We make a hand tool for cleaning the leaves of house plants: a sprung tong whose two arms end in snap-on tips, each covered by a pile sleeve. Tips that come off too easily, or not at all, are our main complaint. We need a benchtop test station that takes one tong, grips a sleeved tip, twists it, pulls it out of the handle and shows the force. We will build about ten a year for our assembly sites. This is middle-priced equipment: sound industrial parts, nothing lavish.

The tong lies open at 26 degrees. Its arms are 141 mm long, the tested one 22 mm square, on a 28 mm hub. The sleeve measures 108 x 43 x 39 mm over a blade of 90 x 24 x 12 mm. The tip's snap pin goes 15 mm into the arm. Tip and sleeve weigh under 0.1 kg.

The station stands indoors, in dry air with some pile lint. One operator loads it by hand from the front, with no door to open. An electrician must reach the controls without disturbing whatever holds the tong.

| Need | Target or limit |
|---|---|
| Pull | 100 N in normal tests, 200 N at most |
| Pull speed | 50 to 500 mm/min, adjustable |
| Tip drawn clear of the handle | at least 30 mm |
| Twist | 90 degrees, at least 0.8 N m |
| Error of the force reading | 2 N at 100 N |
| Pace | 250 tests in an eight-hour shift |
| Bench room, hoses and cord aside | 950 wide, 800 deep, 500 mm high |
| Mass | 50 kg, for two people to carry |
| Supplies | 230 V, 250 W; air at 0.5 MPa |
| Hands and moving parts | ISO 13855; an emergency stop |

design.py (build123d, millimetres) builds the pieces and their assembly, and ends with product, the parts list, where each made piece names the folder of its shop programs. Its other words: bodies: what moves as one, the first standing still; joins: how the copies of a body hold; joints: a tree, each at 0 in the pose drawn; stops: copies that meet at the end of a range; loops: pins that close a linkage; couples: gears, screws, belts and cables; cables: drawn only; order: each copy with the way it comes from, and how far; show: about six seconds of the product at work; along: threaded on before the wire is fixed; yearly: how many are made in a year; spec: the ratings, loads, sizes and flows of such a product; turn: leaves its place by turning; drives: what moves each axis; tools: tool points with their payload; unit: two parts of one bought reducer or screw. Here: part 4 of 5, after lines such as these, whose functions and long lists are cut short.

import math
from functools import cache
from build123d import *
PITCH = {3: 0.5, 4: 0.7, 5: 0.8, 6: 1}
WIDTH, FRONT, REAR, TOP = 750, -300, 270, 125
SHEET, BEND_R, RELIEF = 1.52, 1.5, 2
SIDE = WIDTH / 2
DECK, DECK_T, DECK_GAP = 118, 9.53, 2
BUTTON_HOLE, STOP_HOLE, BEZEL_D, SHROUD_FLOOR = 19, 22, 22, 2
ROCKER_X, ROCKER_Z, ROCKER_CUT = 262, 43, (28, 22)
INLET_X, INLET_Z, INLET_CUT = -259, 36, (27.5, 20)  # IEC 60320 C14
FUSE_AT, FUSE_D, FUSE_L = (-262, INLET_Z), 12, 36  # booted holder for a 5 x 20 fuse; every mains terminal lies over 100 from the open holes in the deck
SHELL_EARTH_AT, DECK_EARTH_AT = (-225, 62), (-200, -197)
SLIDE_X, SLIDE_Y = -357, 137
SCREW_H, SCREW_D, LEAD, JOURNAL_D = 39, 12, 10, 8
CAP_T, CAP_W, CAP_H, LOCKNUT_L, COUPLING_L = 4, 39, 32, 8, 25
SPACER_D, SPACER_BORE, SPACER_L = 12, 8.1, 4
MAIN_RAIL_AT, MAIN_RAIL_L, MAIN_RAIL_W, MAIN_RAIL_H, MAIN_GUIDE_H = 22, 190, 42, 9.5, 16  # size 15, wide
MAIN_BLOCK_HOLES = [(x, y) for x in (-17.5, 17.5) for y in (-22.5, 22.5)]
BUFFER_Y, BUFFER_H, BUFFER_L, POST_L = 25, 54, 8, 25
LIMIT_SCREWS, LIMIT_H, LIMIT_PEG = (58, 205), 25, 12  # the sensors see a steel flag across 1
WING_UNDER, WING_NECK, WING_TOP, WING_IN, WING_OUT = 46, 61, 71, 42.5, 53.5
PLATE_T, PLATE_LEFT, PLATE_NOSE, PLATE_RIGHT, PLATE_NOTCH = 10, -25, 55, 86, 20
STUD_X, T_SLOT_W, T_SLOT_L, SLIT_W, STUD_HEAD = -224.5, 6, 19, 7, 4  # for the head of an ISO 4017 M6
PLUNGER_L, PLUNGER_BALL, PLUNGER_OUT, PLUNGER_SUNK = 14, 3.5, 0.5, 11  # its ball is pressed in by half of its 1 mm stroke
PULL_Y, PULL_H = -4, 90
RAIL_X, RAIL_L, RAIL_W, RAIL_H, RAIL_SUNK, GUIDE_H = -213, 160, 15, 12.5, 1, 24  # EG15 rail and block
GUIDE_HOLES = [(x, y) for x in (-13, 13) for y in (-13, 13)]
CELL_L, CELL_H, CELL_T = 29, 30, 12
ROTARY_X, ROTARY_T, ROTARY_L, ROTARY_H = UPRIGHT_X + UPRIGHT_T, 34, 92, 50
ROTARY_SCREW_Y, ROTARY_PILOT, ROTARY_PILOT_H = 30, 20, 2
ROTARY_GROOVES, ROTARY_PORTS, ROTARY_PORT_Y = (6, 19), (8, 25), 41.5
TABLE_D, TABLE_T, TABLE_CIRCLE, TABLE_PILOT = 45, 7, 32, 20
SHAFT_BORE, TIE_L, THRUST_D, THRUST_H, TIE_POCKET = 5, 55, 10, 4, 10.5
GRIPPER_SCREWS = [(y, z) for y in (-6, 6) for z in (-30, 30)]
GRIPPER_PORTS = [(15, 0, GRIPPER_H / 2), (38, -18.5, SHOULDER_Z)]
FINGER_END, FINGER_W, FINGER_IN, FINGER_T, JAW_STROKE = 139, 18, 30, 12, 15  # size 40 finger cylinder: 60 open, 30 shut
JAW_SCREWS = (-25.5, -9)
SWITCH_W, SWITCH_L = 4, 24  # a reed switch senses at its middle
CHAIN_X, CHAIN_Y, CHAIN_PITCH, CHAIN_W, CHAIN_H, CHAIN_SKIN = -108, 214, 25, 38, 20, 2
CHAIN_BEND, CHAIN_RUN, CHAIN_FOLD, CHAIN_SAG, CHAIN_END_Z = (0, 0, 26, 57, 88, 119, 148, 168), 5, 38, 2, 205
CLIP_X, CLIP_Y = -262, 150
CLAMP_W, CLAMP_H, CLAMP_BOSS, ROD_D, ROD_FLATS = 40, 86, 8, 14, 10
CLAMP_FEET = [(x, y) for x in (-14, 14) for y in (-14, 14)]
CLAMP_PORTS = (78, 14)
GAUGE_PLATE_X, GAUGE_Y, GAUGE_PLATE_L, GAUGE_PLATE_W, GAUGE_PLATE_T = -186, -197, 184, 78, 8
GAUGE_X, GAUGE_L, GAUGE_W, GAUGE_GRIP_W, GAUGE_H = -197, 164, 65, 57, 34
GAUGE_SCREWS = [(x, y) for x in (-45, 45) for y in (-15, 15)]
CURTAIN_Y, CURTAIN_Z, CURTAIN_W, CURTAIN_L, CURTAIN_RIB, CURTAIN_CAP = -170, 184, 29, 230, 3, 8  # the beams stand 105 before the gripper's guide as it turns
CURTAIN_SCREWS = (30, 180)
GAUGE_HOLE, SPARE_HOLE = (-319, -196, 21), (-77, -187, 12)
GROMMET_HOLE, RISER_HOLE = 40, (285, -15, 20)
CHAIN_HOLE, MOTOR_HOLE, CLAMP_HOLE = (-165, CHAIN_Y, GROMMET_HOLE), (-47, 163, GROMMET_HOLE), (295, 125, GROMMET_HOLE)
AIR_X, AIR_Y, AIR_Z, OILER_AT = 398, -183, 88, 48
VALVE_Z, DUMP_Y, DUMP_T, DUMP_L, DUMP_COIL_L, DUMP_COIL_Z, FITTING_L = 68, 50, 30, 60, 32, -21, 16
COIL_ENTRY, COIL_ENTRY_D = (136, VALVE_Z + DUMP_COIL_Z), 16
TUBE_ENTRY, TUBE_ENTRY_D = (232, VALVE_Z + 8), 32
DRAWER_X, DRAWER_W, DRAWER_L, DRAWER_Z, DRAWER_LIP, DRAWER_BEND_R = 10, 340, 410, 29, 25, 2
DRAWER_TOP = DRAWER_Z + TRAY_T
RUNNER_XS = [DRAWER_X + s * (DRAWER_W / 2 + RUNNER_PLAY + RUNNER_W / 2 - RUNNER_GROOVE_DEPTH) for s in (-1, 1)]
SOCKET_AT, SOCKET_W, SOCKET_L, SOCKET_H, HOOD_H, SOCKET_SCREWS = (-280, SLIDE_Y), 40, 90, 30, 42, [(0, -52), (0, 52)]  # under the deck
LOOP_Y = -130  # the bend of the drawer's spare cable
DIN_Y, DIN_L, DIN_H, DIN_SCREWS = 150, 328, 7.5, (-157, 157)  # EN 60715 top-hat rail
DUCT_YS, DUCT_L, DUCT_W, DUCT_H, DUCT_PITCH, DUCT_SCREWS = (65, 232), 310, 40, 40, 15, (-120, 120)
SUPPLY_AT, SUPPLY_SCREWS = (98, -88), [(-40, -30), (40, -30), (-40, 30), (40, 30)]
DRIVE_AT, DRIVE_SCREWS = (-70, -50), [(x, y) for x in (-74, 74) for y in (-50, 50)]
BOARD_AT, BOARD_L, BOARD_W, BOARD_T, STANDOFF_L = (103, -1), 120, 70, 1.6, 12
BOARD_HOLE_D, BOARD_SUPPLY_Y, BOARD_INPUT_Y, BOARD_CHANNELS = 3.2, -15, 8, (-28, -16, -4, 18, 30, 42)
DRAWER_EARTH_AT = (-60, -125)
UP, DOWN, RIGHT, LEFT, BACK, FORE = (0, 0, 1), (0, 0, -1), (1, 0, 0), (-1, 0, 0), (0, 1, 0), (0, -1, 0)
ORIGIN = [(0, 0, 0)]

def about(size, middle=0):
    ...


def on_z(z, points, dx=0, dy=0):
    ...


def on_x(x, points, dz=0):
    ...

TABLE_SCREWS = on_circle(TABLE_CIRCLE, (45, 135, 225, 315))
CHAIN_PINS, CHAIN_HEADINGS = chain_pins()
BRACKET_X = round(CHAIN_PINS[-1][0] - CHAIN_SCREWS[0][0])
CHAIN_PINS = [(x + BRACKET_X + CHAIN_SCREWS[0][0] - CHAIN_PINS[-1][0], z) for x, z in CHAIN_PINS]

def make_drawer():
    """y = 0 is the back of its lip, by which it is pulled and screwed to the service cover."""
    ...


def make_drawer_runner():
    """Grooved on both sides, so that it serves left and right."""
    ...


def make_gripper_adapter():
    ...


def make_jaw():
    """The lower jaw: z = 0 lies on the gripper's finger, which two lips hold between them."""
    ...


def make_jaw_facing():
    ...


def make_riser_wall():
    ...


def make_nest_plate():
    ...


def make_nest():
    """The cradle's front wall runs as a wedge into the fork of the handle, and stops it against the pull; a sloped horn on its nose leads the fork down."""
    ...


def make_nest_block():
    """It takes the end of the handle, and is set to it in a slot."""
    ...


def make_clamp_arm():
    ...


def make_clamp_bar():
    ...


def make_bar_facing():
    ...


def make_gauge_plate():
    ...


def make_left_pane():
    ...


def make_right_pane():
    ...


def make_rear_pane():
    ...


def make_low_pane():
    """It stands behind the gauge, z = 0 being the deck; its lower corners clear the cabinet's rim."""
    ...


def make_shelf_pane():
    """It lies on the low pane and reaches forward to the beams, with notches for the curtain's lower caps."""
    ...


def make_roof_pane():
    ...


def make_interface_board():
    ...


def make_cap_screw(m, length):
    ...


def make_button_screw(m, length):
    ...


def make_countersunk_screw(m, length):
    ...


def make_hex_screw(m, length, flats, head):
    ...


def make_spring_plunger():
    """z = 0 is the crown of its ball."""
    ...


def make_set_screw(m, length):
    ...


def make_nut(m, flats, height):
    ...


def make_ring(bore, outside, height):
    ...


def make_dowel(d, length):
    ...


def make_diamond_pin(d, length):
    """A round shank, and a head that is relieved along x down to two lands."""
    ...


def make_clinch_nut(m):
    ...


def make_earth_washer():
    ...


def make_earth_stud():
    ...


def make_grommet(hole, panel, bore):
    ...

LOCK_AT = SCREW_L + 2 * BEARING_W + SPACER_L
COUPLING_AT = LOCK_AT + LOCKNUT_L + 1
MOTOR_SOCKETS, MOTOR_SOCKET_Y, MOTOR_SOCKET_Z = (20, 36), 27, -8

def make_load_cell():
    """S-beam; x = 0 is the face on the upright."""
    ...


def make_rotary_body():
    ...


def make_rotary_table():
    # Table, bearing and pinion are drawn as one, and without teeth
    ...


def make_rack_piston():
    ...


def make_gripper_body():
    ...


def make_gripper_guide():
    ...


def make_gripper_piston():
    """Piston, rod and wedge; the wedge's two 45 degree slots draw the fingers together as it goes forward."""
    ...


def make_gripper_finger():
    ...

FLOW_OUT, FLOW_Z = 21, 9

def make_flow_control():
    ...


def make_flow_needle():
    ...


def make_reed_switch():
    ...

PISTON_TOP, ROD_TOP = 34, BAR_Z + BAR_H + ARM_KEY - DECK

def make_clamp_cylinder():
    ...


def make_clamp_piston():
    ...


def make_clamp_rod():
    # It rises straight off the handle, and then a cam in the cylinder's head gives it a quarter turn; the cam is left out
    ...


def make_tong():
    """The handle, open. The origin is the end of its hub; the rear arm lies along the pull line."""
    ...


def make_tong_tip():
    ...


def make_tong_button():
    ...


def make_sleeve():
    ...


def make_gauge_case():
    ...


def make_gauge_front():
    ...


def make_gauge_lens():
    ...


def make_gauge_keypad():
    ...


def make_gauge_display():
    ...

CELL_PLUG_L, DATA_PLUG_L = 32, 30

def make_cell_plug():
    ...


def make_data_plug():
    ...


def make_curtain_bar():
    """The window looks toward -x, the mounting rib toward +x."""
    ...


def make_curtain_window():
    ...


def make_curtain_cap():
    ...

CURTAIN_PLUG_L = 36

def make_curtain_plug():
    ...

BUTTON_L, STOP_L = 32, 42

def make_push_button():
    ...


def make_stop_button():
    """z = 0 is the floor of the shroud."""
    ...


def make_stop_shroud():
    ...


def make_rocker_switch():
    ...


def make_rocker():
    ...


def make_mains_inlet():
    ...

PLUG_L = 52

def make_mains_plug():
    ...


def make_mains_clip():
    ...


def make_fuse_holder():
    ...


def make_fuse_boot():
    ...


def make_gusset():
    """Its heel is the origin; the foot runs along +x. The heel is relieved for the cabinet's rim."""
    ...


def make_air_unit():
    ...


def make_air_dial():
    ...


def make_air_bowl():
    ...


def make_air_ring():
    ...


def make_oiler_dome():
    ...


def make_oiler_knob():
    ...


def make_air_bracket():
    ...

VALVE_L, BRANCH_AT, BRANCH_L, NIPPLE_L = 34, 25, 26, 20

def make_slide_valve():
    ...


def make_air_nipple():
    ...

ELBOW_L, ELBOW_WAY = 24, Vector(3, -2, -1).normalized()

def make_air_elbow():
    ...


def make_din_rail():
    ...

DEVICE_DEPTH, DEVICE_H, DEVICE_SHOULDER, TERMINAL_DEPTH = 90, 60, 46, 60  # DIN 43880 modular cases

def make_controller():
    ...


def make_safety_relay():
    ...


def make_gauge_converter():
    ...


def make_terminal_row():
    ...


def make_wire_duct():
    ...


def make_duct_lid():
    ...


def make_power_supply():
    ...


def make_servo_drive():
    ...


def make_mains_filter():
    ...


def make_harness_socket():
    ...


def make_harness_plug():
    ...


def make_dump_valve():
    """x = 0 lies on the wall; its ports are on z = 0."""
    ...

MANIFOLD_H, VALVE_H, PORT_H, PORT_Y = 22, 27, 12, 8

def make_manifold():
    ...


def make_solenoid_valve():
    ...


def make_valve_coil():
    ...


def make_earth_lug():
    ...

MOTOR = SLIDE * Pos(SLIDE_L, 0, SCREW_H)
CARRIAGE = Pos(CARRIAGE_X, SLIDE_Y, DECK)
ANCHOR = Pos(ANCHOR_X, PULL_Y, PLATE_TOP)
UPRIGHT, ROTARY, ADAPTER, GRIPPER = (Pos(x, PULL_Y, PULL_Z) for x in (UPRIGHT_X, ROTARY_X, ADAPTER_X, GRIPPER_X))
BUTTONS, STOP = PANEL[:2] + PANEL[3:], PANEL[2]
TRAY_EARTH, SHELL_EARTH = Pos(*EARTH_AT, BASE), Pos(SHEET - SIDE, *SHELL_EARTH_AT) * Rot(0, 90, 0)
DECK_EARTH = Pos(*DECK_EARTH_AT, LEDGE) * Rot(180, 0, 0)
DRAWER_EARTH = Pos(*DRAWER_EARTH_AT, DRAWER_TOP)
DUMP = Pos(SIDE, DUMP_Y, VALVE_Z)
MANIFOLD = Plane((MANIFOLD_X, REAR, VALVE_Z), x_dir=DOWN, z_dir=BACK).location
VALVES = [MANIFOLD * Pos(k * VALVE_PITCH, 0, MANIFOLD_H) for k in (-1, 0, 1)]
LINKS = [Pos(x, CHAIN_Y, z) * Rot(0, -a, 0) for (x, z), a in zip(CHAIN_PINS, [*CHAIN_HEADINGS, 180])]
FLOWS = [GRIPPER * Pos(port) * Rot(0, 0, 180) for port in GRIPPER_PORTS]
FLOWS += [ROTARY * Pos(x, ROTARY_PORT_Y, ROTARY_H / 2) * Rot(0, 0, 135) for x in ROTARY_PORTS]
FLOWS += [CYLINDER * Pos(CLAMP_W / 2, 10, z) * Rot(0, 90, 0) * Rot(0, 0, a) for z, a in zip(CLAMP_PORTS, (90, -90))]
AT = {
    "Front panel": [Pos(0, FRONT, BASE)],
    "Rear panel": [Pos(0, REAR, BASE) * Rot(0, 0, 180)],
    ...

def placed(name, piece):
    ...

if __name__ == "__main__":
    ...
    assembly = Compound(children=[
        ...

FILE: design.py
        *placed("Load cell", make_load_cell()),  # Load cell
        *placed("Load cell screw", make_countersunk_screw(6, 12)),  # Load cell screw
        *placed("Cell stud", make_hex_screw(6, 20, 10, STUD_HEAD)),  # Cell stud
        *placed("Stud plunger", make_spring_plunger()),  # Stud plunger
        *placed("Cell locknut", make_nut(6, 10, 3)),  # Cell locknut
        *placed("Rotary body", make_rotary_body()),  # Rotary body
        *placed("Rotary table", make_rotary_table()),  # Rotary table
        *placed("Rack piston", make_rack_piston()),  # Rack piston
        *placed("Rotary screw", make_cap_screw(6, 20)),  # Rotary screw
        *placed("Gripper adapter", make_gripper_adapter()),  # Gripper adapter
        *placed("Table screw", make_cap_screw(5, 12)),  # Table screw
        *placed("Table dowel", make_dowel(4, 10)),  # Table dowel
        *placed("Thrust bearing seat ring", make_ring(4.2, THRUST_D, 1.2)),  # Thrust bearing seat ring
        *placed("Thrust bearing shaft ring", make_ring(4.05, THRUST_D, THRUST_H - 1.22)),  # Thrust bearing shaft ring
        *placed("Tie screw", make_cap_screw(4, TIE_L)),  # Tie screw
        *placed("Tie lock screw", make_set_screw(4, 4)),  # Tie lock screw
        *placed("Gripper dowel", make_dowel(4, 16)),  # Gripper dowel
        *placed("Gripper diamond pin", make_diamond_pin(4, 16)),  # Gripper diamond pin
        *placed("Gripper screw", make_cap_screw(5, 16)),  # Gripper screw
        *placed("Gripper body", make_gripper_body()),  # Gripper body
        *placed("Gripper guide", make_gripper_guide()),  # Gripper guide
        *placed("Gripper piston", make_gripper_piston()),  # Gripper piston
        *placed("Gripper finger", make_gripper_finger()),  # Gripper finger
        *placed("Jaw", make_jaw()),  # Jaw
        *placed("Jaw facing", make_jaw_facing()),  # Jaw facing
        *placed("Jaw screw", make_cap_screw(6, 12)),  # Jaw screw
        *placed("Flow control", make_flow_control()),  # Flow control
        *placed("Flow needle", make_flow_needle()),  # Flow needle
        *placed("Reed switch", make_reed_switch()),  # Reed switch
        *placed("Riser wall", make_riser_wall()),  # Riser wall
        *placed("Riser screw", make_cap_screw(6, 20)),  # Riser screw
        *placed("Riser dowel", make_dowel(4, 16)),  # Riser dowel
        *placed("Riser diamond pin", make_diamond_pin(4, 16)),  # Riser diamond pin
        *placed("Nest plate", make_nest_plate()),  # Nest plate
        *placed("Nest plate screw", make_cap_screw(5, 12)),  # Nest plate screw
        *placed("Nest plate dowel", make_dowel(4, 16)),  # Nest plate dowel
        *placed("Nest plate diamond pin", make_diamond_pin(4, 16)),  # Nest plate diamond pin
        *placed("Nest", make_nest()),  # Nest
        *placed("Nest screw", make_cap_screw(4, 12)),  # Nest screw
        *placed("Nest dowel", make_dowel(4, 16)),  # Nest dowel
        *placed("Nest diamond pin", make_diamond_pin(4, 16)),  # Nest diamond pin
        *placed("Nest block", make_nest_block()),  # Nest block
        *placed("Nest block screw", make_cap_screw(5, 25)),  # Nest block screw
        *placed("Clamp cylinder", make_clamp_cylinder()),  # Clamp cylinder
        *placed("Clamp piston", make_clamp_piston()),  # Clamp piston
        *placed("Clamp rod", make_clamp_rod()),  # Clamp rod
        *placed("Cylinder screw", make_cap_screw(5, 20)),  # Cylinder screw
        *placed("Clamp arm", make_clamp_arm()),  # Clamp arm
        *placed("Clamp arm screw", make_cap_screw(6, 16)),  # Clamp arm screw
        *placed("Clamp bar", make_clamp_bar()),  # Clamp bar
        *placed("Clamp bar screw", make_cap_screw(6, 12)),  # Clamp bar screw
        *placed("Clamp bar dowel", make_dowel(4, 16)),  # Clamp bar dowel
        *placed("Bar facing", make_bar_facing()),  # Bar facing
        *placed("Tong", make_tong()),  # Tong
        *placed("Tong button", make_tong_button()),  # Tong button
        *placed("Tong tip", make_tong_tip()),  # Tong tip
        *placed("Sleeve", make_sleeve()),  # Sleeve
        *placed("Gauge plate", make_gauge_plate()),  # Gauge plate
        *placed("Gauge plate screw", make_cap_screw(4, 12)),  # Gauge plate screw
        *placed("Gauge screw", make_cap_screw(4, 12)),  # Gauge screw
        *placed("Gauge case", make_gauge_case()),  # Gauge case
        *placed("Gauge front", make_gauge_front()),  # Gauge front
        *placed("Gauge keypad", make_gauge_keypad()),  # Gauge keypad
        *placed("Gauge display", make_gauge_display()),  # Gauge display
        *placed("Gauge lens", make_gauge_lens()),  # Gauge lens
        *placed("Cell plug", make_cell_plug()),  # Cell plug
        *placed("Data plug", make_data_plug()),  # Data plug
        *placed("Left pane", make_left_pane()),  # Left pane
        *placed("Right pane", make_right_pane()),  # Right pane
        *placed("Rear pane", make_rear_pane()),  # Rear pane
        *placed("Roof pane", make_roof_pane()),  # Roof pane
        *placed("Low pane", make_low_pane()),  # Low pane
        *placed("Shelf pane", make_shelf_pane()),  # Shelf pane
        *placed("Gusset", make_gusset()),  # Gusset
        *placed("Gusset screw", make_cap_screw(5, 12)),  # Gusset screw
        *placed("Guard washer", make_ring(5.3, 10, 1)),  # Guard washer
        *placed("Guard screw", make_button_screw(5, 16)),  # Guard screw
        *placed("Guard nut", make_nut(5, 8, 4.7)),  # Guard nut
        *placed("Curtain bar", make_curtain_bar()),  # Curtain bar
        *placed("Curtain window", make_curtain_window()),  # Curtain window
        *placed("Curtain cap", make_curtain_cap()),  # Curtain cap
        *placed("Curtain plug", make_curtain_plug()),  # Curtain plug
        *placed("Curtain washer", make_ring(4.3, 9, 0.8)),  # Curtain washer
        *placed("Curtain screw", make_button_screw(4, 12)),  # Curtain screw
        *placed("Push button", make_push_button()),  # Push button
        *placed("Button ring", make_ring(13, 17.5, 1.5)),  # Button ring
        *placed("Start light ring", make_ring(13, 17.5, 1.5)),  # Start light ring
        *placed("Button nut", make_nut(BUTTON_HOLE, 22, 3)),  # Button nut
        *placed("Stop shroud", make_stop_shroud()),  # Stop shroud
        *placed("Stop button", make_stop_button()),  # Stop button
        *placed("Stop button nut", make_nut(STOP_HOLE, 26, 3)),  # Stop button nut
        *placed("Rocker switch", make_rocker_switch()),  # Rocker switch
        *placed("Rocker", make_rocker()),  # Rocker
        *placed("Mains inlet", make_mains_inlet()),  # Mains inlet
        *placed("Mains plug", make_mains_plug()),  # Mains plug
        *placed("Mains clip", make_mains_clip()),  # Mains clip
        *placed("Fuse holder", make_fuse_holder()),  # Fuse holder
        *placed("Fuse holder nut", make_nut(FUSE_D, 16, 3)),  # Fuse holder nut
        *placed("Fuse boot", make_fuse_boot()),  # Fuse boot
        *placed("Air unit", make_air_unit()),  # Air unit
        *placed("Air dial", make_air_dial()),  # Air dial
        *placed("Air bowl", make_air_bowl()),  # Air bowl
        *placed("Air ring", make_air_ring()),  # Air ring
        *placed("Oiler dome", make_oiler_dome()),  # Oiler dome
        *placed("Oiler knob", make_oiler_knob()),  # Oiler knob
        *placed("Air bracket", make_air_bracket()),  # Air bracket
        *placed("Air unit screw", make_button_screw(4, 8)),  # Air unit screw
        *placed("Slide valve", make_slide_valve()),  # Slide valve
        *placed("Air nipple", make_air_nipple()),  # Air nipple
        *placed("Air elbow", make_air_elbow()),  # Air elbow
        *placed("Wall grommet", make_grommet(COIL_ENTRY_D, SHEET, 6)),  # Wall grommet
        *placed("Tube grommet", make_grommet(TUBE_ENTRY_D, SHEET, TUBE_ENTRY_D - 4)),  # Tube grommet
        *placed("Dump valve", make_dump_valve()),  # Dump valve
        *placed("Dump valve screw", make_cap_screw(4, 35)),  # Dump valve screw
        *placed("Valve nut", make_clinch_nut(4)),  # Valve nut
        *placed("Tray nut", make_clinch_nut(4)),  # Tray nut
        *placed("Drawer runner", make_drawer_runner()),  # Drawer runner
        *placed("Runner screw", make_cap_screw(4, 20)),  # Runner screw
        *placed("Drawer", make_drawer()),  # Drawer
        *placed("Drawer nut", make_clinch_nut(4)),  # Drawer nut
        *placed("Drawer lip nut", make_clinch_nut(4)),  # Drawer lip nut
        *placed("Harness socket", make_harness_socket()),  # Harness socket
        *placed("Harness plug", make_harness_plug()),  # Harness plug
        *placed("Harness screw", make_button_screw(4, 12)),  # Harness screw
        *placed("Short unit screw", make_button_screw(4, 6)),  # Short unit screw
        *placed("Unit screw", make_button_screw(4, 8)),  # Unit screw
        *placed("DIN rail", make_din_rail()),  # DIN rail
        *placed("Gauge converter", make_gauge_converter()),  # Gauge converter
        *placed("Safety relay", make_safety_relay()),  # Safety relay
        *placed("Controller", make_controller()),  # Controller
        *placed("Terminal row", make_terminal_row()),  # Terminal row
        *placed("Wire duct", make_wire_duct()),  # Wire duct
        *placed("Duct lid", make_duct_lid()),  # Duct lid
        *placed("Power supply", make_power_supply()),  # Power supply
        *placed("Supply screw", make_button_screw(3, 6)),  # Supply screw
        *placed("Servo drive", make_servo_drive()),  # Servo drive
        *placed("Mains filter", make_mains_filter()),  # Mains filter
        *placed("Manifold", make_manifold()),  # Manifold
        *placed("Manifold screw", make_button_screw(4, 8)),  # Manifold screw
        *placed("Solenoid valve", make_solenoid_valve()),  # Solenoid valve
        *placed("Valve coil", make_valve_coil()),  # Valve coil
        *placed("Board standoff", make_ring(3, 4.2, STANDOFF_L)),  # Board standoff
        *placed("Interface board", make_interface_board()),  # Interface board
        *placed("Board screw", make_button_screw(3, 6)),  # Board screw
        *placed("Earth stud", make_earth_stud()),  # Earth stud
        *placed("Earth washer", make_earth_washer()),  # Earth washer
        *placed("Earth lug", make_earth_lug()),  # Earth lug
        *placed("Earth nut", make_nut(4, 7, 3.2)),  # Earth nut
        *placed("Earth screw", make_cap_screw(4, 10)),  # Earth screw
    ])


# ---------------------------------------------------------------- parts list

STANDARD = {
    "BEARING 608": ["Floating bearing outer", "Floating bearing inner"],
    "CLINCH M4": ["Flange nut", "Cover nut", "Air unit nut", "Valve nut", "Tray nut", "Drawer nut", "Drawer lip nut"],
    "CLINCH M6": ["Foot nut"],
    "DIN6799 6": ["Bearing clip"],
    "ISO10642 M3x10": ["Bearing cap screw"],
    "ISO10642 M3x12": ["Slide cover screw"],
    "ISO10642 M6x12": ["Load cell screw"],
    "ISO2338 4x10": ["Table dowel"],
    "ISO2338 4x16": ["Slide dowel", "Carriage dowel", "Anchor dowel", "Upright dowel", "Gripper dowel", "Riser dowel", "Nest plate dowel", "Nest dowel", "Clamp bar dowel"],
    "ISO2338 5x14": ["Mount dowel"],
    "ISO4017 M6x20": ["Cell stud"],
    "ISO4026 M4x4": ["Tie lock screw"],
    "ISO4026 M5x35": ["Push stop screw"],
    "ISO4032 M4": ["Earth nut"],
    "ISO4032 M5": ["Guard nut"],
    "ISO4035 M5": ["Overload locknut"],
    "ISO4035 M6": ["Cell locknut"],
    "ISO4762 M3x14": ["Limit switch screw"],
    "ISO4762 M4x10": ["Earth screw"],
    "ISO4762 M4x12": ["Main rail screw", "Block screw", "Motor screw", "Ball nut screw", "Chain bracket screw", "Nest screw", "Gauge plate screw", "Gauge screw"],
    "ISO4762 M4x14": ["Head rail screw"],
    "ISO4762 M4x20": ["Runner screw"],
    "ISO4762 M4x25": ["Anchor screw"],
    "ISO4762 M4x30": ["Carriage screw", "Saddle screw"],
    "ISO4762 M4x35": ["Dump valve screw"],
    "ISO4762 M4x55": ["Tie screw"],
    "ISO4762 M5x12": ["Carriage plate screw", "Table screw", "Nest plate screw", "Gusset screw"],
    "ISO4762 M5x16": ["Gripper screw"],
    "ISO4762 M5x20": ["Slide screw", "Cylinder screw"],
    "ISO4762 M5x25": ["Lug screw", "Upright screw", "Nest block screw"],
    "ISO4762 M5x35": ["Pull stop screw"],
    "ISO4762 M6x10": ["Deck screw"],
    "ISO4762 M6x12": ["Jaw screw", "Clamp bar screw"],
    "ISO4762 M6x16": ["Foot screw", "Clamp arm screw"],
    "ISO4762 M6x20": ["Rotary screw", "Riser screw"],
    "ISO7089 M4": ["Curtain washer"],
    "ISO7089 M5": ["Guard washer"],
    "ISO7380 M3x6": ["Supply screw", "Board screw"],
    "ISO7380 M3x8": ["Tube clip screw", "Chain screw", "Flag screw"],
    "ISO7380 M4x12": ["Curtain screw", "Harness screw"],
    "ISO7380 M4x6": ["Short unit screw"],
    "ISO7380 M4x8": ["Service cover screw", "Tray screw", "Air unit screw", "Manifold screw", "Unit screw"],
    "ISO7380 M5x16": ["Guard screw"],
    "STANDOFF M3x12": ["Board standoff"],
    "STUD M4x12": ["Earth stud"],
}


def made(material, finish, *names):
    return {name: {"folder": name.lower().replace(" ", "_"), "material": material, "finish": finish} for name in names}


def bought(unit, material, finish, grams, threads=(), **more):
    return {"bought": unit, "material": material, "finish": finish, "grams": grams, **({"threads": threads} if threads else {}), **more}


def threads(d, length, points, way, male=False, pitch=None):
    return [{"male": male, "d": d, "pitch": pitch or PITCH[d], "from": list(p), "to": list(Vector(p) + Vector(way) * length)} for p in points]


ALUMINIUM, SATIN, PAINT, BLACK = "aluminium 6061-T6", "#dddcd8 anodised", "#c9c9c5 paint", "black plastic"
DIAMOND_PIN = "hardened diamond locating pin with m6 press-fit shank"
BALL_SCREW = "rolled ball screw 12 x 10 C7 with preloaded flange nut and wipers, ends machined"
SERVO = "AC servo motor 100 W 230 V, 40 mm frame, 0.318 N m, 2000-line encoder"
ROTARY_UNIT = "pneumatic rack and pinion rotary actuator, size 10, 180 degrees, with two built-in shock absorbers for 0.039 J"
GRIPPER_UNIT = f"pneumatic parallel gripper, finger cylinder of 40 mm bore, {2 * JAW_STROKE} mm stroke"
CLAMP_UNIT = "pneumatic swing clamp cylinder, 25 mm bore, 90 degrees"
HEAD_GUIDE = "linear guide block of size EGH15CA, lightest preload, non-contact seals, oiled"  # the cell reads its drag with the pull, so no lip rubs on the rail
FIXED_BEARING = "angular contact ball bearing 708A 8 x 22 x 7, matched pair"
THRUST_BEARING = "thrust ball bearing F4-10M 4 x 10 x 4, 660 N static"
FLOW_UNIT = "elbow speed controller M5 for 4 mm tube"
CHAIN_UNIT = "closed cable chain 15 x 30 with end brackets"
TONG_UNIT = "leaf-cleaning tong (test piece)"
GAUGE_UNIT = "digital force gauge 200 N for a remote cell, 5 V 0.5 A, RS-232 output, with its plugs"
CURTAIN_UNIT = "safety light curtain 24 V 3 W, type 4, 14 mm resolution, with M12 plug"
BUTTON_UNIT = "stainless push button 19 mm 24 V with ring light"
ROCKER_UNIT = "lit two-pole rocker switch 250 V 16 A"
AIR_UNIT = "air service unit G1/4: slide valve, filter-regulator, dial, lubricator, bracket, fittings"
VALVE_UNIT = "valve island: three 5/3 solenoid valves, centre exhausted, two coils 24 V 2.5 W each, silencers, pressure switch, multipole plug"
HARNESS_UNIT = "keyed and latched modular connector: two contacts 250 V 16 A, leading earth, 50 crimp contacts 24 V 2 A"

PIECES = {
    **made("steel DC01", PAINT, "Front panel", "Rear panel", "Left panel", "Right panel", "Side ledge", "Cross ledge", "Service cover"),
    **made("galvanised steel DX51D", "zinc steel", "Tray", "Drawer", "Limit flag"),
    **made("acetal (POM)", "white plastic", "Drawer runner"),
    **made(ALUMINIUM, SATIN, "Deck", "Slide body", "End block", "Motor mount", "Slide cover", "Carriage", "Carriage plate", "Chain bracket", "Cell anchor", "Bearing cap"),
    **made(ALUMINIUM, SATIN, "Overload lug", "Head saddle", "Head upright", "Gripper adapter", "Jaw", "Riser wall", "Nest plate", "Clamp bar"),
    **made(ALUMINIUM, "#26292b anodised", "Gauge plate"),
    **made("steel C45", "blackened steel", "Clamp arm"),
    **made("ABS", "#e3d2a0 plastic", "Nest", "Nest block"),
    **made("rubber NBR", "black rubber", "Jaw facing", "Bar facing"),
    **made("PC", "clear", "Left pane", "Right pane", "Rear pane", "Roof pane", "Low pane", "Shelf pane"),
    **made("FR4", "green plastic", "Interface board"),
    **{name: {"bought": size} for size, names in STANDARD.items() for name in names},
    **{name: bought(f"{DIAMOND_PIN}, 4 x 16", "steel", "steel", 1.2)
       for name in ("Slide diamond pin", "Carriage diamond pin", "Anchor diamond pin", "Upright diamond pin", "Gripper diamond pin", "Riser diamond pin", "Nest plate diamond pin", "Nest diamond pin")},
    "Mount diamond pin": bought(f"{DIAMOND_PIN}, 5 x 14", "steel", "steel", 1.7),
    "Foot": bought("rubber foot 40 x 15 with steel washer", "rubber", "black rubber", 22),
    "Deck grommet": bought("rubber grommet 40 mm", "rubber", "black rubber", 5),
    "Riser grommet": bought("rubber grommet 20 mm", "rubber", "black rubber", 2),
    "Mains clip": bought("self-adhesive cable clip 20 x 20", "PA6", "white plastic", 1),
    "Wall grommet": bought("rubber grommet 16 mm", "rubber", "black rubber", 1),
    "Tube grommet": bought("rubber grommet 32 mm", "rubber", "black rubber", 3),
    "Main rail": bought("miniature guide rail, size 15 wide, 190 long", "steel", "steel", 540),
    "Main block": bought("miniature guide block, size 15 wide and long, with wipers", "steel", "steel", 215, threads(4, 4.5, on_z(MAIN_GUIDE_H, MAIN_BLOCK_HOLES), DOWN)),
    "Ball screw": bought(BALL_SCREW, "steel", "steel", 190, threads(8, COUPLING_AT - LOCK_AT + 2, [(0, 0, COUPLING_AT)], DOWN, True, 1)),
    "Ball nut": bought(BALL_SCREW, "steel", "steel", 100),
    "Fixed bearing outer": bought(FIXED_BEARING, "steel", "steel", 8),
    "Fixed bearing inner": bought(FIXED_BEARING, "steel", "steel", 4),
    "Bearing spacer": bought(f"ground inner ring spacer {JOURNAL_D} x {SPACER_D} x {SPACER_L}", "steel", "blackened steel", 2),
    "Bearing locknut": bought("bearing locknut M8 x 1 with brass-tipped set screw", "steel", "blackened steel", 6, threads(JOURNAL_D, LOCKNUT_L, ORIGIN, UP, pitch=1)),
    "Coupling": bought("bellows clamp coupling 20 x 25, bores 6 and 8", "aluminium", "aluminium", 18),
    "Servo motor": bought(SERVO, "aluminium", SATIN, 410),
    "Servo rotor": bought(SERVO, "steel", "steel", 90),
    "Buffer": bought("rubber buffer 8 x 8 with M4 stud", "rubber", "black rubber", 2, threads(4, 7, ORIGIN, DOWN, True)),
    "Buffer post": bought(f"hexagon spacer M4 x {POST_L}, male-female", "steel", "zinc steel", 8, threads(4, 8, ORIGIN, DOWN, True) + threads(4, 9, [(0, 0, POST_L)], DOWN)),
    "Limit switch": bought("inductive proximity sensor 8 x 8, 24 V, range 2.5 mm on steel", "PBT", BLACK, 5),
    "Tube clip": bought("nylon cable saddle 30 x 14", "PA6", "white plastic", 2),
    "Chain fixed end": bought(CHAIN_UNIT, "PA6-GF30", "#2b2e30 plastic", 6),
    "Chain link": bought(CHAIN_UNIT, "PA6-GF30", "#2b2e30 plastic", 8),
    "Chain moving end": bought(CHAIN_UNIT, "PA6-GF30", "#2b2e30 plastic", 6),
    "Head rail": bought("linear guide rail EGR15U x 160", "steel", "steel", 200),
    "Head block": bought(HEAD_GUIDE, "steel", "steel", 135, threads(4, 6, on_z(GUIDE_H, GUIDE_HOLES), DOWN)),
    "Head block seal": bought(HEAD_GUIDE, "acetal (POM)", BLACK, 14, threads(4, 5, [(-28.5, 0, GUIDE_H - 5.5)], RIGHT)),
    "Grease nipple": bought(HEAD_GUIDE, "steel", "zinc steel", 1, threads(4, 4, ORIGIN, DOWN, True)),
    "Load cell": bought("S-beam load cell 200 N, M6", "stainless steel", "stainless steel", 60, threads(6, 7.5, ORIGIN, LEFT) + threads(6, 7.5, [(-CELL_L, 0, 0)], RIGHT)),
    "Stud plunger": bought("ball spring plunger M6 x 14, 25 to 40 N, with thread lock", "steel", "blackened steel", 2, threads(6, PLUNGER_L, [(0, 0, PLUNGER_OUT)], UP, True)),
    "Rotary body": bought(ROTARY_UNIT, "aluminium", SATIN, 330, threads(6, 12, [(0, s * ROTARY_SCREW_Y, 0) for s in (-1, 1)], RIGHT) + threads(5, 4.5, [(x, ROTARY_PORT_Y, ROTARY_H / 2) for x in ROTARY_PORTS], DOWN)),
    "Rotary table": bought(ROTARY_UNIT, "steel", "steel", 130, threads(5, 6, on_x(ROTARY_T + TABLE_T, TABLE_SCREWS), LEFT)),
    "Rack piston": bought(ROTARY_UNIT, "stainless steel", "stainless steel", 45),
    "Thrust bearing seat ring": bought(THRUST_BEARING, "steel", "steel", 0.6),
    "Thrust bearing shaft ring": bought(THRUST_BEARING, "steel", "steel", 0.9),  # drawn as one with the balls and their cage
    "Gripper body": bought(GRIPPER_UNIT, "aluminium", SATIN, 480, threads(5, 11, on_x(0, GRIPPER_SCREWS), RIGHT) + threads(5, 4.5, GRIPPER_PORTS, DOWN)),
    "Gripper guide": bought(GRIPPER_UNIT, "stainless steel", "stainless steel", 180),
    "Gripper piston": bought(GRIPPER_UNIT, "steel", "steel", 200),
    "Gripper finger": bought(GRIPPER_UNIT, "stainless steel", "stainless steel", 145, threads(6, FINGER_T, [(FINGER_END + x, 0, FINGER_IN) for x in JAW_SCREWS], UP)),
    "Flow control": bought(FLOW_UNIT, "PBT", "#35343a plastic", 3),
    "Flow needle": bought(FLOW_UNIT, "brass", "brass", 6, threads(5, 3.5, ORIGIN, DOWN, True)),
    "Reed switch": bought("cylinder reed switch 24 V with clamp screw", "PBT", "dark grey plastic", 2),
    "Clamp cylinder": bought(CLAMP_UNIT, "aluminium", SATIN, 310, threads(5, 12, on_z(0, CLAMP_FEET), UP) + threads(5, 4.5, [(CLAMP_W / 2, 10, z) for z in CLAMP_PORTS], LEFT)),
    "Clamp piston": bought(CLAMP_UNIT, "aluminium", "aluminium", 12),
    "Clamp rod": bought(CLAMP_UNIT, "steel", "chrome", 100, threads(6, 14, [(0, 0, ROD_TOP)], DOWN)),
    "Tong": bought(TONG_UNIT, "ABS", "#cfc5bb plastic", 70, prop=True),
    "Tong button": bought(TONG_UNIT, "ABS", "#d8d21c plastic", 2, prop=True),
    "Tong tip": bought(TONG_UNIT, "ABS", "#4b4d4a plastic", 12, prop=True),
    "Sleeve": bought("microfibre pile sleeve (test piece)", "foam", "#b4c010 fabric", 8, prop=True),
    "Gauge case": bought(GAUGE_UNIT, "ABS", "#7d898d plastic", 330, threads(4, 10, on_z(0, GAUGE_SCREWS), UP)),
    "Gauge front": bought(GAUGE_UNIT, "PC", "#6e2f38 plastic", 8),
    "Gauge keypad": bought(GAUGE_UNIT, "silicone", "#c9c6bd plastic", 6),
    "Gauge display": bought(GAUGE_UNIT, "PC", "#4d585b plastic", 10),
    "Gauge lens": bought(GAUGE_UNIT, "PC", "#e0202c plastic", 0.1),
    "Cell plug": bought(GAUGE_UNIT, "zinc", "chrome", 20),
    "Data plug": bought(GAUGE_UNIT, "PVC", BLACK, 5),
    "Gusset": bought("die-cast corner gusset 40 x 40", "aluminium", "aluminium", 40),
    "Curtain bar": bought(CURTAIN_UNIT, "aluminium", "#dca410 paint", 260, threads(4, 8, [(CURTAIN_W / 2 + CURTAIN_RIB, 0, z) for z in CURTAIN_SCREWS], LEFT)),
    "Curtain window": bought(CURTAIN_UNIT, "acrylic", "#2b2424 plastic", 6),
    "Curtain cap": bought(CURTAIN_UNIT, "PA6", BLACK, 8),
    "Curtain plug": bought(CURTAIN_UNIT, "PVC", "#a3a59e plastic", 12),
    "Push button": bought(BUTTON_UNIT, "stainless steel", "stainless steel", 20, threads(BUTTON_HOLE, 16, ORIGIN, DOWN, True, 1)),
    "Button ring": bought(BUTTON_UNIT, "PC", "light grey plastic", 0.2),
    "Start light ring": bought(BUTTON_UNIT, "PC", "#35e08a plastic", 0.2),
    "Button nut": bought("panel nut M19 x 1", "brass", "nickel", 3, threads(BUTTON_HOLE, 3, ORIGIN, UP, pitch=1)),
    "Stop shroud": bought("emergency stop shroud 22 mm", "PC", "#e8a50c plastic", 9),
    "Stop button": bought("emergency stop button 22 mm, two NC contacts, 24 V", "PA6", "#c0182c plastic", 40, threads(STOP_HOLE, 16, ORIGIN, DOWN, True, 1)),
    "Stop button nut": bought("panel nut M22 x 1", "brass", "nickel", 5, threads(STOP_HOLE, 3, ORIGIN, UP, pitch=1)),
    "Rocker switch": bought(ROCKER_UNIT, "PA6", BLACK, 12),
    "Rocker": bought(ROCKER_UNIT, "PC", "#e81a14 plastic", 2),
    "Mains inlet": bought("IEC C14 snap-in mains inlet 250 V 10 A", "PA6", BLACK, 14),
    "Mains plug": bought("IEC C13 plug of the mains cord, 250 V 10 A", "PVC", BLACK, 35),
    "Fuse holder": bought("panel fuse holder 5 x 20 with slow fuse 250 V 4 A", "PA6", BLACK, 6, threads(FUSE_D, 10, ORIGIN, DOWN, True, 1)),
    "Fuse holder nut": bought("panel nut M12 x 1", "PA6", BLACK, 0.5, threads(FUSE_D, 3, ORIGIN, UP, pitch=1)),
    "Fuse boot": bought("push-on insulating boot, 12 mm neck", "silicone", "black rubber", 4),
    "Air unit": bought(AIR_UNIT, "aluminium", "black paint", 380),
    "Air dial": bought(AIR_UNIT, "PC", "white plastic", 2),
    "Air bowl": bought(AIR_UNIT, "PC", "clear", 15),
    "Air ring": bought(AIR_UNIT, "acetal (POM)", "#d01c38 plastic", 4),
    "Oiler dome": bought(AIR_UNIT, "PC", "#8d9094 plastic", 4),
    "Oiler knob": bought(AIR_UNIT, "acetal (POM)", BLACK, 2),
    "Air bracket": bought(AIR_UNIT, "steel", "black paint", 25),
    "Slide valve": bought(AIR_UNIT, "aluminium", "#1287c4 paint", 45),
    "Air nipple": bought(AIR_UNIT, "brass", "nickel", 16),
    "Air elbow": bought(AIR_UNIT, "PBT", BLACK, 8),
    "DIN rail": bought(f"top-hat rail 35 x 7.5 x {DIN_L}", "steel", "zinc steel", 115),
    "Safety relay": bought("two-channel safety relay 24 V 2 W, four safety contacts 6 A, monitored reset, with rail clip", "PA6", "yellow plastic", 260),
    "Controller": bought("programmable controller 24 V 8 W, 16 inputs, 12 outputs, pulse output, RS-232 port, with rail clip", "ABS", "light grey plastic", 450),
    "Gauge converter": bought("DC-DC converter 24 V to 5 V 3 A with rail clip", "PC", "dark grey plastic", 68),
    "Harness socket": bought(HARNESS_UNIT, "PA6-GF30", BLACK, 110),
    "Harness plug": bought(HARNESS_UNIT, "PA6-GF30", BLACK, 140),
    "Dump valve": bought("soft-start and dump solenoid valve 3/2 G1/4, normally closed, 24 V 3 W, with silencer", "aluminium", "aluminium", 280),
    "Terminal row": bought("row of ten terminal blocks 500 V 24 A with rail clip", "PA6", "grey plastic", 170),
    "Wire duct": bought(f"slotted wire duct {DUCT_W} x {DUCT_H}", "PVC", "grey plastic", 50),
    "Duct lid": bought("clip-on lid for wire duct 40", "PVC", "grey plastic", 32),
    "Power supply": bought("enclosed power supply 230 V to 24 V 100 W", "aluminium", "aluminium", 340, threads(3, 6, on_z(0, SUPPLY_SCREWS), UP)),
    "Servo drive": bought("servo drive 230 V 100 W, 3 A peak, with safe torque off", "aluminium", "dark grey plastic", 850),
    "Mains filter": bought("mains filter 250 V 6 A with rail clip", "PA6", "grey plastic", 130),
    "Manifold": bought(VALVE_UNIT, "aluminium", "aluminium", 240),
    "Solenoid valve": bought(VALVE_UNIT, "aluminium", "white paint", 75),
    "Valve coil": bought(VALVE_UNIT, "PBT", BLACK, 45),
    "Earth lug": bought("double ring terminal M4 for the earth wires", "copper", "tin", 3),
    "Earth washer": bought("toothed lock washer 4.3, DIN 6797 A", "spring steel", "zinc steel", 0.1),
}


# ---------------------------------------------------------------- cables and tubes


def path(d, *corners, body="frame"):
    """Points along straight runs, each corner rounded to three and a half diameters."""
    corners = [Vector(c) for c in corners]
    ways = [(b - a).normalized() for a, b in zip(corners, corners[1:])]
    points = [(corners[0], ways[0])]
    for corner, a, b in zip(corners[1:], ways, ways[1:]):
        radius, half = 3.5 * d, math.radians(a.get_angle(b)) / 2
        back = radius * math.tan(half)
        middle = [(corner + (b - a).normalized() * (radius / math.cos(half) - radius), (a + b).normalized())] if half > 0.4 else []
        points += [(corner - a * back, a), *middle, (corner + b * back, b)]
    return [[body, list(p), list(way)] for p, way in points + [(corners[-1], ways[-1])]]


def via(body, place, point, way):
    return [body, list((place * Pos(point)).position), list((place * Pos(way)).position - place.position)]


def spot(place, point=(0, 0, 0)):
    return tuple((place * Pos(point)).position)


def cable(d, finish, *through):
    return {"d": d, "finish": finish, "through": list(through)}


def lead(d, finish, *corners):
    return cable(d, finish, *path(d, *corners))


def twin(*through):
    """A reed switch's two cores, side by side."""
    return [cable(1.5, "light grey plastic", *[[body, [v + s * 0.55 for v in point], way] for body, point, way in through]) for s in (-1, 1)]


def level(z, *points):
    return on_z(z, points)


WORLD = Location()
CHAIN_BODIES = [f"link {k + 1}" if heading else "frame" for k, heading in enumerate(CHAIN_HEADINGS)]  # the first two links are hinged too, but never leave the deck
TUBE, SHEATH, GREY, BLUE = "#e4e7e8 plastic", "black rubber", "#a3a59e plastic", "blue plastic"
LIVE, NEUTRAL, EARTH, SENSOR_LEAD = "brown plastic", "light blue plastic", "green plastic", 3
FRONT_DUCT, REAR_DUCT = DUCT_YS
DEVICE_FRONT, DEVICE_REAR = about(DEVICE_DEPTH, DIN_Y)
TERMINAL_FRONT, TERMINAL_REAR = about(TERMINAL_DEPTH, DIN_Y)
DRIVE_REAR, BOARD_LEFT, SUPPLY_LEFT = DRIVE_AT[1] + 68, BOARD_AT[0] - BOARD_L / 2 + 2, SUPPLY_AT[0] - 64.5
SOCKET_FRONT, SOCKET_REAR = about(SOCKET_L, SOCKET_AT[1])
SOCKET_ROWS, OVER_DRAWER = (83, 90, 97), DRAWER_TOP + DEVICE_H + 5.5
BOARD_REAR, BOARD_WIRE_Z = BOARD_AT[1] + BOARD_W / 2 - 2, DRAWER_Z + STANDOFF_L + BOARD_T + 3
SLOT = [DRAWER_X + (k - 9.5) * DUCT_PITCH for k in range(DUCT_L // DUCT_PITCH)]


def through_chain(d, lane, layer, *before):
    """From inside the cabinet up through the deck, along the chain and through the clip on the carriage."""
    x, y, z = CHAIN_HOLE[0] - layer, CHAIN_Y + lane, CHAIN_END_Z - layer
    up = path(d, *before, (x, y, before[-1][2]), (x, y, CHAIN_PINS[0][1] + layer), (CHAIN_X - 15, y, CHAIN_PINS[0][1] + layer))
    along = [via(body, link, (CHAIN_PITCH / 2, lane, layer), RIGHT) for body, link in zip(CHAIN_BODIES, LINKS)]
    return up + along + path(d, (BRACKET_X, y, z), (CLIP_X - lane, y, z), (CLIP_X - lane, CLIP_Y - 10, z), body="carriage")


def over_head(lane, lift, side):
    """The slack loop that lets the gripper turn over toward the rear."""
    return [
        via("carriage", ANCHOR, (-28 - lane, 80, 14 + lift), (0, -1, 0.3)),
        via("carriage", ANCHOR, (-17 - lane, 24, 48 + lift), (0.45, -0.6, 0.65)),
        via("gripper", ROTARY, (17, side, 66), (1, 0, -0.45)),
    ]


def from_valve(valve, side, y):
    """From a valve's port in through the rear wall, as far as y."""
    (x, top, z), way_in = spot(VALVES[valve], (0, side * PORT_Y, VALVE_H + PORT_H)), TUBE_ENTRY[0] + 5 * side
    loop = top + 18 - 3 * side
    return [(x, top, z), (x, loop, z), *level(TUBE_ENTRY[1] + 8 - 5 * valve, (way_in, loop), (way_in, y))]

def head_tube(valve, side, lane):
    return through_chain(4, lane, -2.5, *from_valve(valve, side, CHAIN_Y + lane), (RUNNER_XS[1], CHAIN_Y + lane, OVER_DRAWER))


def socket_front(column, row, y):
    return level(SOCKET_ROWS[row], *[(SOCKET_AT[0] + 7 * column, at) for at in (y, SOCKET_FRONT)])


def socket_rear(row, lane):
    return level(SOCKET_ROWS[row], *[(SOCKET_AT[0] - lane, y) for y in (SOCKET_REAR, CHAIN_Y + lane)])


def socket_side(y):
    """From the socket to the right, and up over the drawer."""
    return [*level(SOCKET_ROWS[0], (SOCKET_AT[0] + SOCKET_W / 2, y), (RUNNER_XS[0] - 45, y)), (RUNNER_XS[0], y, OVER_DRAWER)]


def drawer_cable(d, finish, z, lane, duct, slot, end, *onward):
    """From the harness plug round the spare loop, and along the front duct to a unit on the drawer."""
    out, back = SOCKET_AT[0] - lane, RUNNER_XS[0] - 35 + lane
    return lead(d, finish, *level(z, (out, SOCKET_FRONT), (out, LOOP_Y - lane), (back, LOOP_Y - lane), (back, FRONT_DUCT + duct), (SLOT[slot], FRONT_DUCT + duct), (SLOT[slot], end), *onward))


def ducted(d, finish, z, duct, start, end, *onward):
    """From one (slot, y) along a duct to another."""
    (x0, y0), (x1, y1) = ((SLOT[slot], y) for slot, y in (start, end))
    return lead(d, finish, *level(z, (x0, y0), (x0, duct), (x1, duct), (x1, y1), *[(x, y1) for x in onward]))


def along_front(z, lane):
    """A mains wire through the clips on the front panel to the rocker."""
    return [(-225, FUSE_AT[0], z), *[(x, FRONT + SHEET + 3.75, ROCKER_Z + lane) for x in (-180, 180)], *level(z, (225, -248), (ROCKER_X - 7, -248), (ROCKER_X - 7, INLET_BACK))]


def panel_lead(place, length, z, column):
    (x, y, back), across = spot(place, (0, 0, -length)), -182 + 5 * column
    return lead(4, GREY, (x, y, back), *level(z, (x, y + back - z), (x, across)), *socket_front(column, 0, across))


def curtain_lead(k):
    x, y, top = spot(AT["Curtain plug"][k], (0, 0, CURTAIN_PLUG_L))
    inward = x - math.copysign(3, x)
    return cable(5, GREY, via("frame", WORLD, (x, y, top), DOWN), *path(5, (inward, y, DECK), (inward, y, SOCKET_ROWS[1]), *socket_front(k - 2, 1, y)))


GAUGE_Z = DECK + GAUGE_PLATE_T + GAUGE_H / 2
INLET_BACK = FRONT + 24

# Supply rails
#   230 V AC: inlet, 4 A fuse in the live wire, rocker, harness plug, filter, terminal row; from there the servo drive (1.5 A) and the 24 V supply (1.2 A).
#     Inlet and rocker take fully insulated receptacles.
#   Earth: inlet, stud in the shell, stud in the tray, deck, harness plug, terminal row; from there the drawer's stud, the supply, and the drive with its motor.
#   24 V DC, 4.2 A, from the supply by the terminal row: controller 0.35 A, safety relay with curtain 0.35 A, gauge converter 0.15 A, switched rail 0.45 A.
#   Switched 24 V, from the safety relay's contacts 3 and 4 only: interface board 0.32 A, dump valve 0.13 A.
#   5 V DC, 3 A, from the gauge converter: gauge with its load cell 0.5 A.
# Stop circuit
#   Stop button and both curtain bars: safety relay, in two channels. Its contacts 1 and 2 take the servo's torque off; 3 cuts the interface board,
#   so that all three valves spring to their middle and vent both sides of gripper, rotary actuator and clamp; 4 drops the dump valve, which
#   shuts off the supply and vents the island. Loss of mains does the same. The reset button works only once the pressure switch reports no air.
# Loads and inputs
#   Servo motor (0.9 A, 2.7 A peak) and its encoder: servo drive, by two cables with plugs of their own. It has no brake. It advances with 60 N at most.
#   Gripper, twist and clamp valves (two coils of 0.1 A each, one on at a time): interface board, switched by six controller outputs.
#   Three push buttons, two limit switches, six reed switches, the pressure switch and the relay's state: controller inputs.
#   Load cell: gauge, through the chain. Gauge: 5 V from its converter, and its reading to the controller's RS-232 port.
#   The controller takes the reading of an empty run at the test speed off each result.
# The machine's leads are crimped into the harness socket; its plug and the servo's two plugs free the drawer. No tube goes to the drawer.
CABLES = [
    # Mains
    lead(7, SHEATH, (INLET_X, FRONT - PLUG_L, INLET_Z), (INLET_X, FRONT - 70, INLET_Z), (INLET_X - 20, FRONT - 105, 4), (INLET_X - 100, FRONT - 115, 4)),
    lead(3, LIVE, *level(INLET_Z, (INLET_X - 7, INLET_BACK), (INLET_X - 7, FUSE_AT[0]), (FUSE_L - SIDE, FUSE_AT[0]))),
    lead(3, LIVE, (FUSE_L - 7 - SIDE, FUSE_AT[0], INLET_Z + 3.5), *along_front(INLET_Z + 3.5, 2)),
    lead(3, NEUTRAL, *level(INLET_Z, (INLET_X + 7, INLET_BACK), (INLET_X + 7, FUSE_AT[0])), *along_front(INLET_Z, -2)),
    lead(6, SHEATH, *level(40, (ROCKER_X + 7, INLET_BACK), (ROCKER_X + 7, -215)), *socket_front(2, 1, -215)),
    drawer_cable(6, SHEATH, 41, -8, -12, 19, DEVICE_FRONT),
    ducted(6, SHEATH, 50, REAR_DUCT + 5, (19, DEVICE_REAR), (16, TERMINAL_REAR)),
    ducted(6, SHEATH, 66, FRONT_DUCT, (17, TERMINAL_FRONT), (7, DRIVE_REAR)),
    ducted(6, SHEATH, 40.5, FRONT_DUCT, (16, TERMINAL_FRONT), (9, SUPPLY_AT[1] - 19), SUPPLY_LEFT),
    lead(3, EARTH, *level(INLET_Z + 2, (INLET_X, INLET_BACK), (INLET_X, SHELL_EARTH_AT[0])), *[spot(SHELL_EARTH, p) for p in ((-31, 0, INLET_X + SIDE - SHEET), (-31, 0, 3), (-18, 0, 3))]),
    lead(3, EARTH, *[spot(SHELL_EARTH, p) for p in ((18, 0, 3), (34, 0, 3), (34, 0, 70))], *[spot(TRAY_EARTH, (x, 0, 3)) for x in (-45, -18)]),
    lead(3, EARTH, *[spot(TRAY_EARTH, (x, 0, 3)) for x in (18, 90)], *[spot(DECK_EARTH, (x, 0, 3)) for x in (75, 18)]),
    lead(3, EARTH, *[spot(DECK_EARTH, (x, 0, 3)) for x in (-18, -30)], *socket_front(-1, 2, DECK_EARTH_AT[1])),
    lead(3, EARTH, *level(52, (SLOT[17], TERMINAL_FRONT), (SLOT[17], FRONT_DUCT), (SLOT[9], FRONT_DUCT), (SLOT[9], DRAWER_EARTH_AT[1])), *[spot(DRAWER_EARTH, (x, 0, 3)) for x in (28, 18)]),
    # 24 V to the terminal row; on to controller, safety relay and gauge converter
    ducted(4, BLUE, 40, FRONT_DUCT + 7, (15, TERMINAL_FRONT), (10, SUPPLY_AT[1] + 19), SUPPLY_LEFT),
    *[ducted(4, BLUE, z, REAR_DUCT, (13, TERMINAL_REAR), (slot, DEVICE_REAR)) for z, slot in ((41, 10), (46, 3), (51, 0))],
    # Stop circuit: button and curtain to the socket; socket to the relay; the relay to dump valve, interface board, servo drive and controller
    panel_lead(AT["Stop button"][0], STOP_L, 50, -1),
    curtain_lead(0),
    curtain_lead(1),
    drawer_cable(6, GREY, 50, -8, -5, 1, DEVICE_FRONT),
    lead(4, BLUE, *socket_side(COIL_ENTRY[0]), (250, COIL_ENTRY[0], OVER_DRAWER), (330, *COIL_ENTRY), (SIDE + DUMP_T / 2, *COIL_ENTRY), spot(DUMP, (DUMP_T / 2, DUMP_L / 2 + DUMP_COIL_L, DUMP_COIL_Z))),
    ducted(4, BLUE, BOARD_WIRE_Z, FRONT_DUCT, (3, DEVICE_FRONT), (9, BOARD_AT[1] + BOARD_SUPPLY_Y), BOARD_LEFT),
    lead(4, GREY, *level(65, (SLOT[2], DEVICE_FRONT), (SLOT[2], DRIVE_REAR))),
    ducted(4, GREY, 56, REAR_DUCT, (2, DEVICE_REAR), (6, DEVICE_REAR)),
    # Buttons to the socket, all inputs on to the controller, and the servo
    *[panel_lead(button, BUTTON_L, z, column) for button, z, column in zip(BUTTONS, (65, 60, 55), (2, 1, 0))],
    drawer_cable(7, GREY, 58, -8, -8, 8, DEVICE_FRONT),
    lead(5, GREY, *level(65, (SLOT[6], DEVICE_FRONT), (SLOT[6], DRIVE_REAR))),
    *[lead(d, SHEATH, *level(66, (DRIVE_AT[0] - 75, DRIVE_AT[1] + y), (lane - 178, DRIVE_AT[1] + y), (lane - 178, LOOP_Y - 30 - lane), (-245 - lane, LOOP_Y - 30 - lane)),
           *level(OVER_DRAWER, (-245 - lane, SLIDE_Y + MOTOR_SOCKET_Y + lane), spot(MOTOR, (x, MOTOR_SOCKET_Y + lane, 0))[:2]), spot(MOTOR, (x, MOTOR_SOCKET_Y + lane, MOTOR_SOCKET_Z)))
      for d, x, y, lane in zip((6, 5), MOTOR_SOCKETS, (22, -10), (-3, 3))],
    # Valves: controller to board, a pair for each coil from the board to the plug, socket to island
    ducted(5, GREY, BOARD_WIRE_Z, FRONT_DUCT + 1, (7, DEVICE_FRONT), (10, BOARD_AT[1] + BOARD_INPUT_Y), BOARD_LEFT),
    *[drawer_cable(2.5, GREY, BOARD_WIRE_Z, 13 - 2.5 * k, 2.5 * k + 3, 14 + k, BOARD_REAR + 12, (BOARD_AT[0] + x, BOARD_REAR)) for k, x in enumerate(BOARD_CHANNELS)],
    lead(5, GREY, *socket_side(148), (190, 148, OVER_DRAWER), *level(VALVE_Z, (TUBE_ENTRY[0], 148), (TUBE_ENTRY[0], REAR + 11)), spot(MANIFOLD, (0, 49, 11))),
    # Sensors
    *[lead(SENSOR_LEAD, GREY, *socket_rear(0, lane), (CHAIN_HOLE[0] + dx, CHAIN_Y + lane, SOCKET_ROWS[0]), *level(DECK + LIMIT_H, (CHAIN_HOLE[0] + dx, CHAIN_Y + lane), way, spot(switch, (4 * s, 4, 0))[:2]))
      for switch, lane, dx, way, s in zip(AT["Limit switch"], (-3, -8), (-12, -10), ((-230, 182), (CHAIN_HOLE[0] - 10, 182)), (1, -1))],
    *[core for switch, lane, out in zip(AT["Reed switch"][:2], (10, 5), (15, 19))
      for core in twin(*through_chain(SENSOR_LEAD, lane, 2.5, *socket_rear(1, lane)), *over_head(lane, -5, 30 - lane),
                       via("gripper", switch, (8, 6, out), (-1, -0.5, 0)), via("gripper", switch, (-9, 0, out / 2 + 1), DOWN), via("gripper", switch, (0, 0, 2.5), RIGHT))],
    *[core for switch, lane in zip(AT["Reed switch"][2:4], (-5, -10))
      for core in twin(*through_chain(SENSOR_LEAD, lane, 2.5, *socket_rear(1, lane)), via("carriage", CARRIAGE, (PLATE_RIGHT + 2, -52 - lane, WING_TOP + PLATE_T + 3), (1, -0.5, 0)),
                       via("head", switch, (spot(switch)[1] - PULL_Y - ROTARY_L / 2 - 16, 0, 2), RIGHT), via("head", switch, (0, 0, 2), RIGHT))],
    *[core for switch, s in zip(AT["Reed switch"][4:], (-1, 1))
      for core in twin(*path(SENSOR_LEAD, *socket_side(118 + 3 * s), *level(OVER_DRAWER, (198 + 3 * s, 118 + 3 * s), (198 + 3 * s, RISER_HOLE[1] + 3 * s), (RISER_HOLE[0] - 3, RISER_HOLE[1] + 3 * s)),
                             *level(spot(switch, (2, 0, 0))[2], (RISER_HOLE[0] - 3, RISER_HOLE[1] + 3 * s), (RISER_HOLE[0] - 3, spot(switch)[1])), spot(switch, (2, 0, SWITCH_W))))],
    # Load cell to gauge; gauge to the socket; on to its converter and to the controller's serial port
    cable(3, SHEATH,
          *through_chain(3, 0, 2.5, spot(AT["Cell plug"][0], (CELL_PLUG_L, 0, 0)), (-58, GAUGE_Y, GAUGE_Z), (-58, -175, GAUGE_Z - 6), (-82, -173, GAUGE_Z - 4), (-115, -155, 134), (-225, -152, 134), (-280, -152, 141),
                         (GAUGE_HOLE[0] + 3, GAUGE_HOLE[1] + 3, 127), *level(96, (GAUGE_HOLE[0] + 3, GAUGE_HOLE[1] + 3), (GAUGE_HOLE[0] + 3, CHAIN_Y))),
          via("carriage", ANCHOR, (-10, 55, 4), (1, -0.6, 0)), via("head", UPRIGHT, (-5, CELL_T / 2, 6), FORE)),
    cable(3, SHEATH, via("frame", AT["Data plug"][0], (-DATA_PLUG_L, 0, 0), LEFT),
          *path(3, *[(GAUGE_HOLE[0] - 6, GAUGE_HOLE[1] - 4, z) for z in (DECK + 5, SOCKET_ROWS[0])], *socket_front(-2, 0, -120))),
    drawer_cable(4, BLUE, 53, 8, 0, 0, DEVICE_FRONT),
    drawer_cable(4, SHEATH, 59, 8, 0, 4, DEVICE_FRONT),
    # Air, 0.5 MPa: supply hose, hose on to the next station (both drawn only as far as the bench), service unit to dump valve and island, valves to gripper, rotary actuator and clamp
    cable(8, TUBE, via("frame", AT["Air elbow"][0], Vector(0, -ELBOW_L, 0) + ELBOW_WAY * 17, ELBOW_WAY), via("frame", WORLD, (540, -330, 4), (1, -0.2, 0))),
    cable(6, TUBE, via("frame", AT["Slide valve"][0], (BRANCH_L, -BRANCH_AT, 0), RIGHT), via("frame", WORLD, (560, -275, 4), (0.7, -0.5, -0.6))),
    lead(8, TUBE, spot(AT["Air nipple"][1], (0, 0, NIPPLE_L)), (AIR_X, -70, AIR_Z), *[spot(DUMP, (DUMP_T / 2, y, 0)) for y in (-75, -DUMP_L / 2 - FITTING_L)]),
    lead(8, TUBE, spot(DUMP, (DUMP_T / 2, DUMP_L / 2 + FITTING_L, 0)), (SIDE + DUMP_T / 2, REAR + 11, VALVE_Z), spot(MANIFOLD, (0, -29 - FITTING_L, 11))),
    *[cable(4, TUBE, *head_tube(0, side, lane), *over_head(lane, 0, spot(flow)[1] - PULL_Y), via("gripper", flow, (FLOW_OUT, 0, FLOW_Z), LEFT)) for flow, side, lane in zip(FLOWS[:2], (-1, 1), (2.5, 7.5))],
    *[cable(4, TUBE, *head_tube(1, side, lane), via("head", flow, (FLOW_OUT, 0, FLOW_Z), LEFT)) for flow, side, lane in zip(FLOWS[2:4], (1, -1), (-2.5, -7.5))],
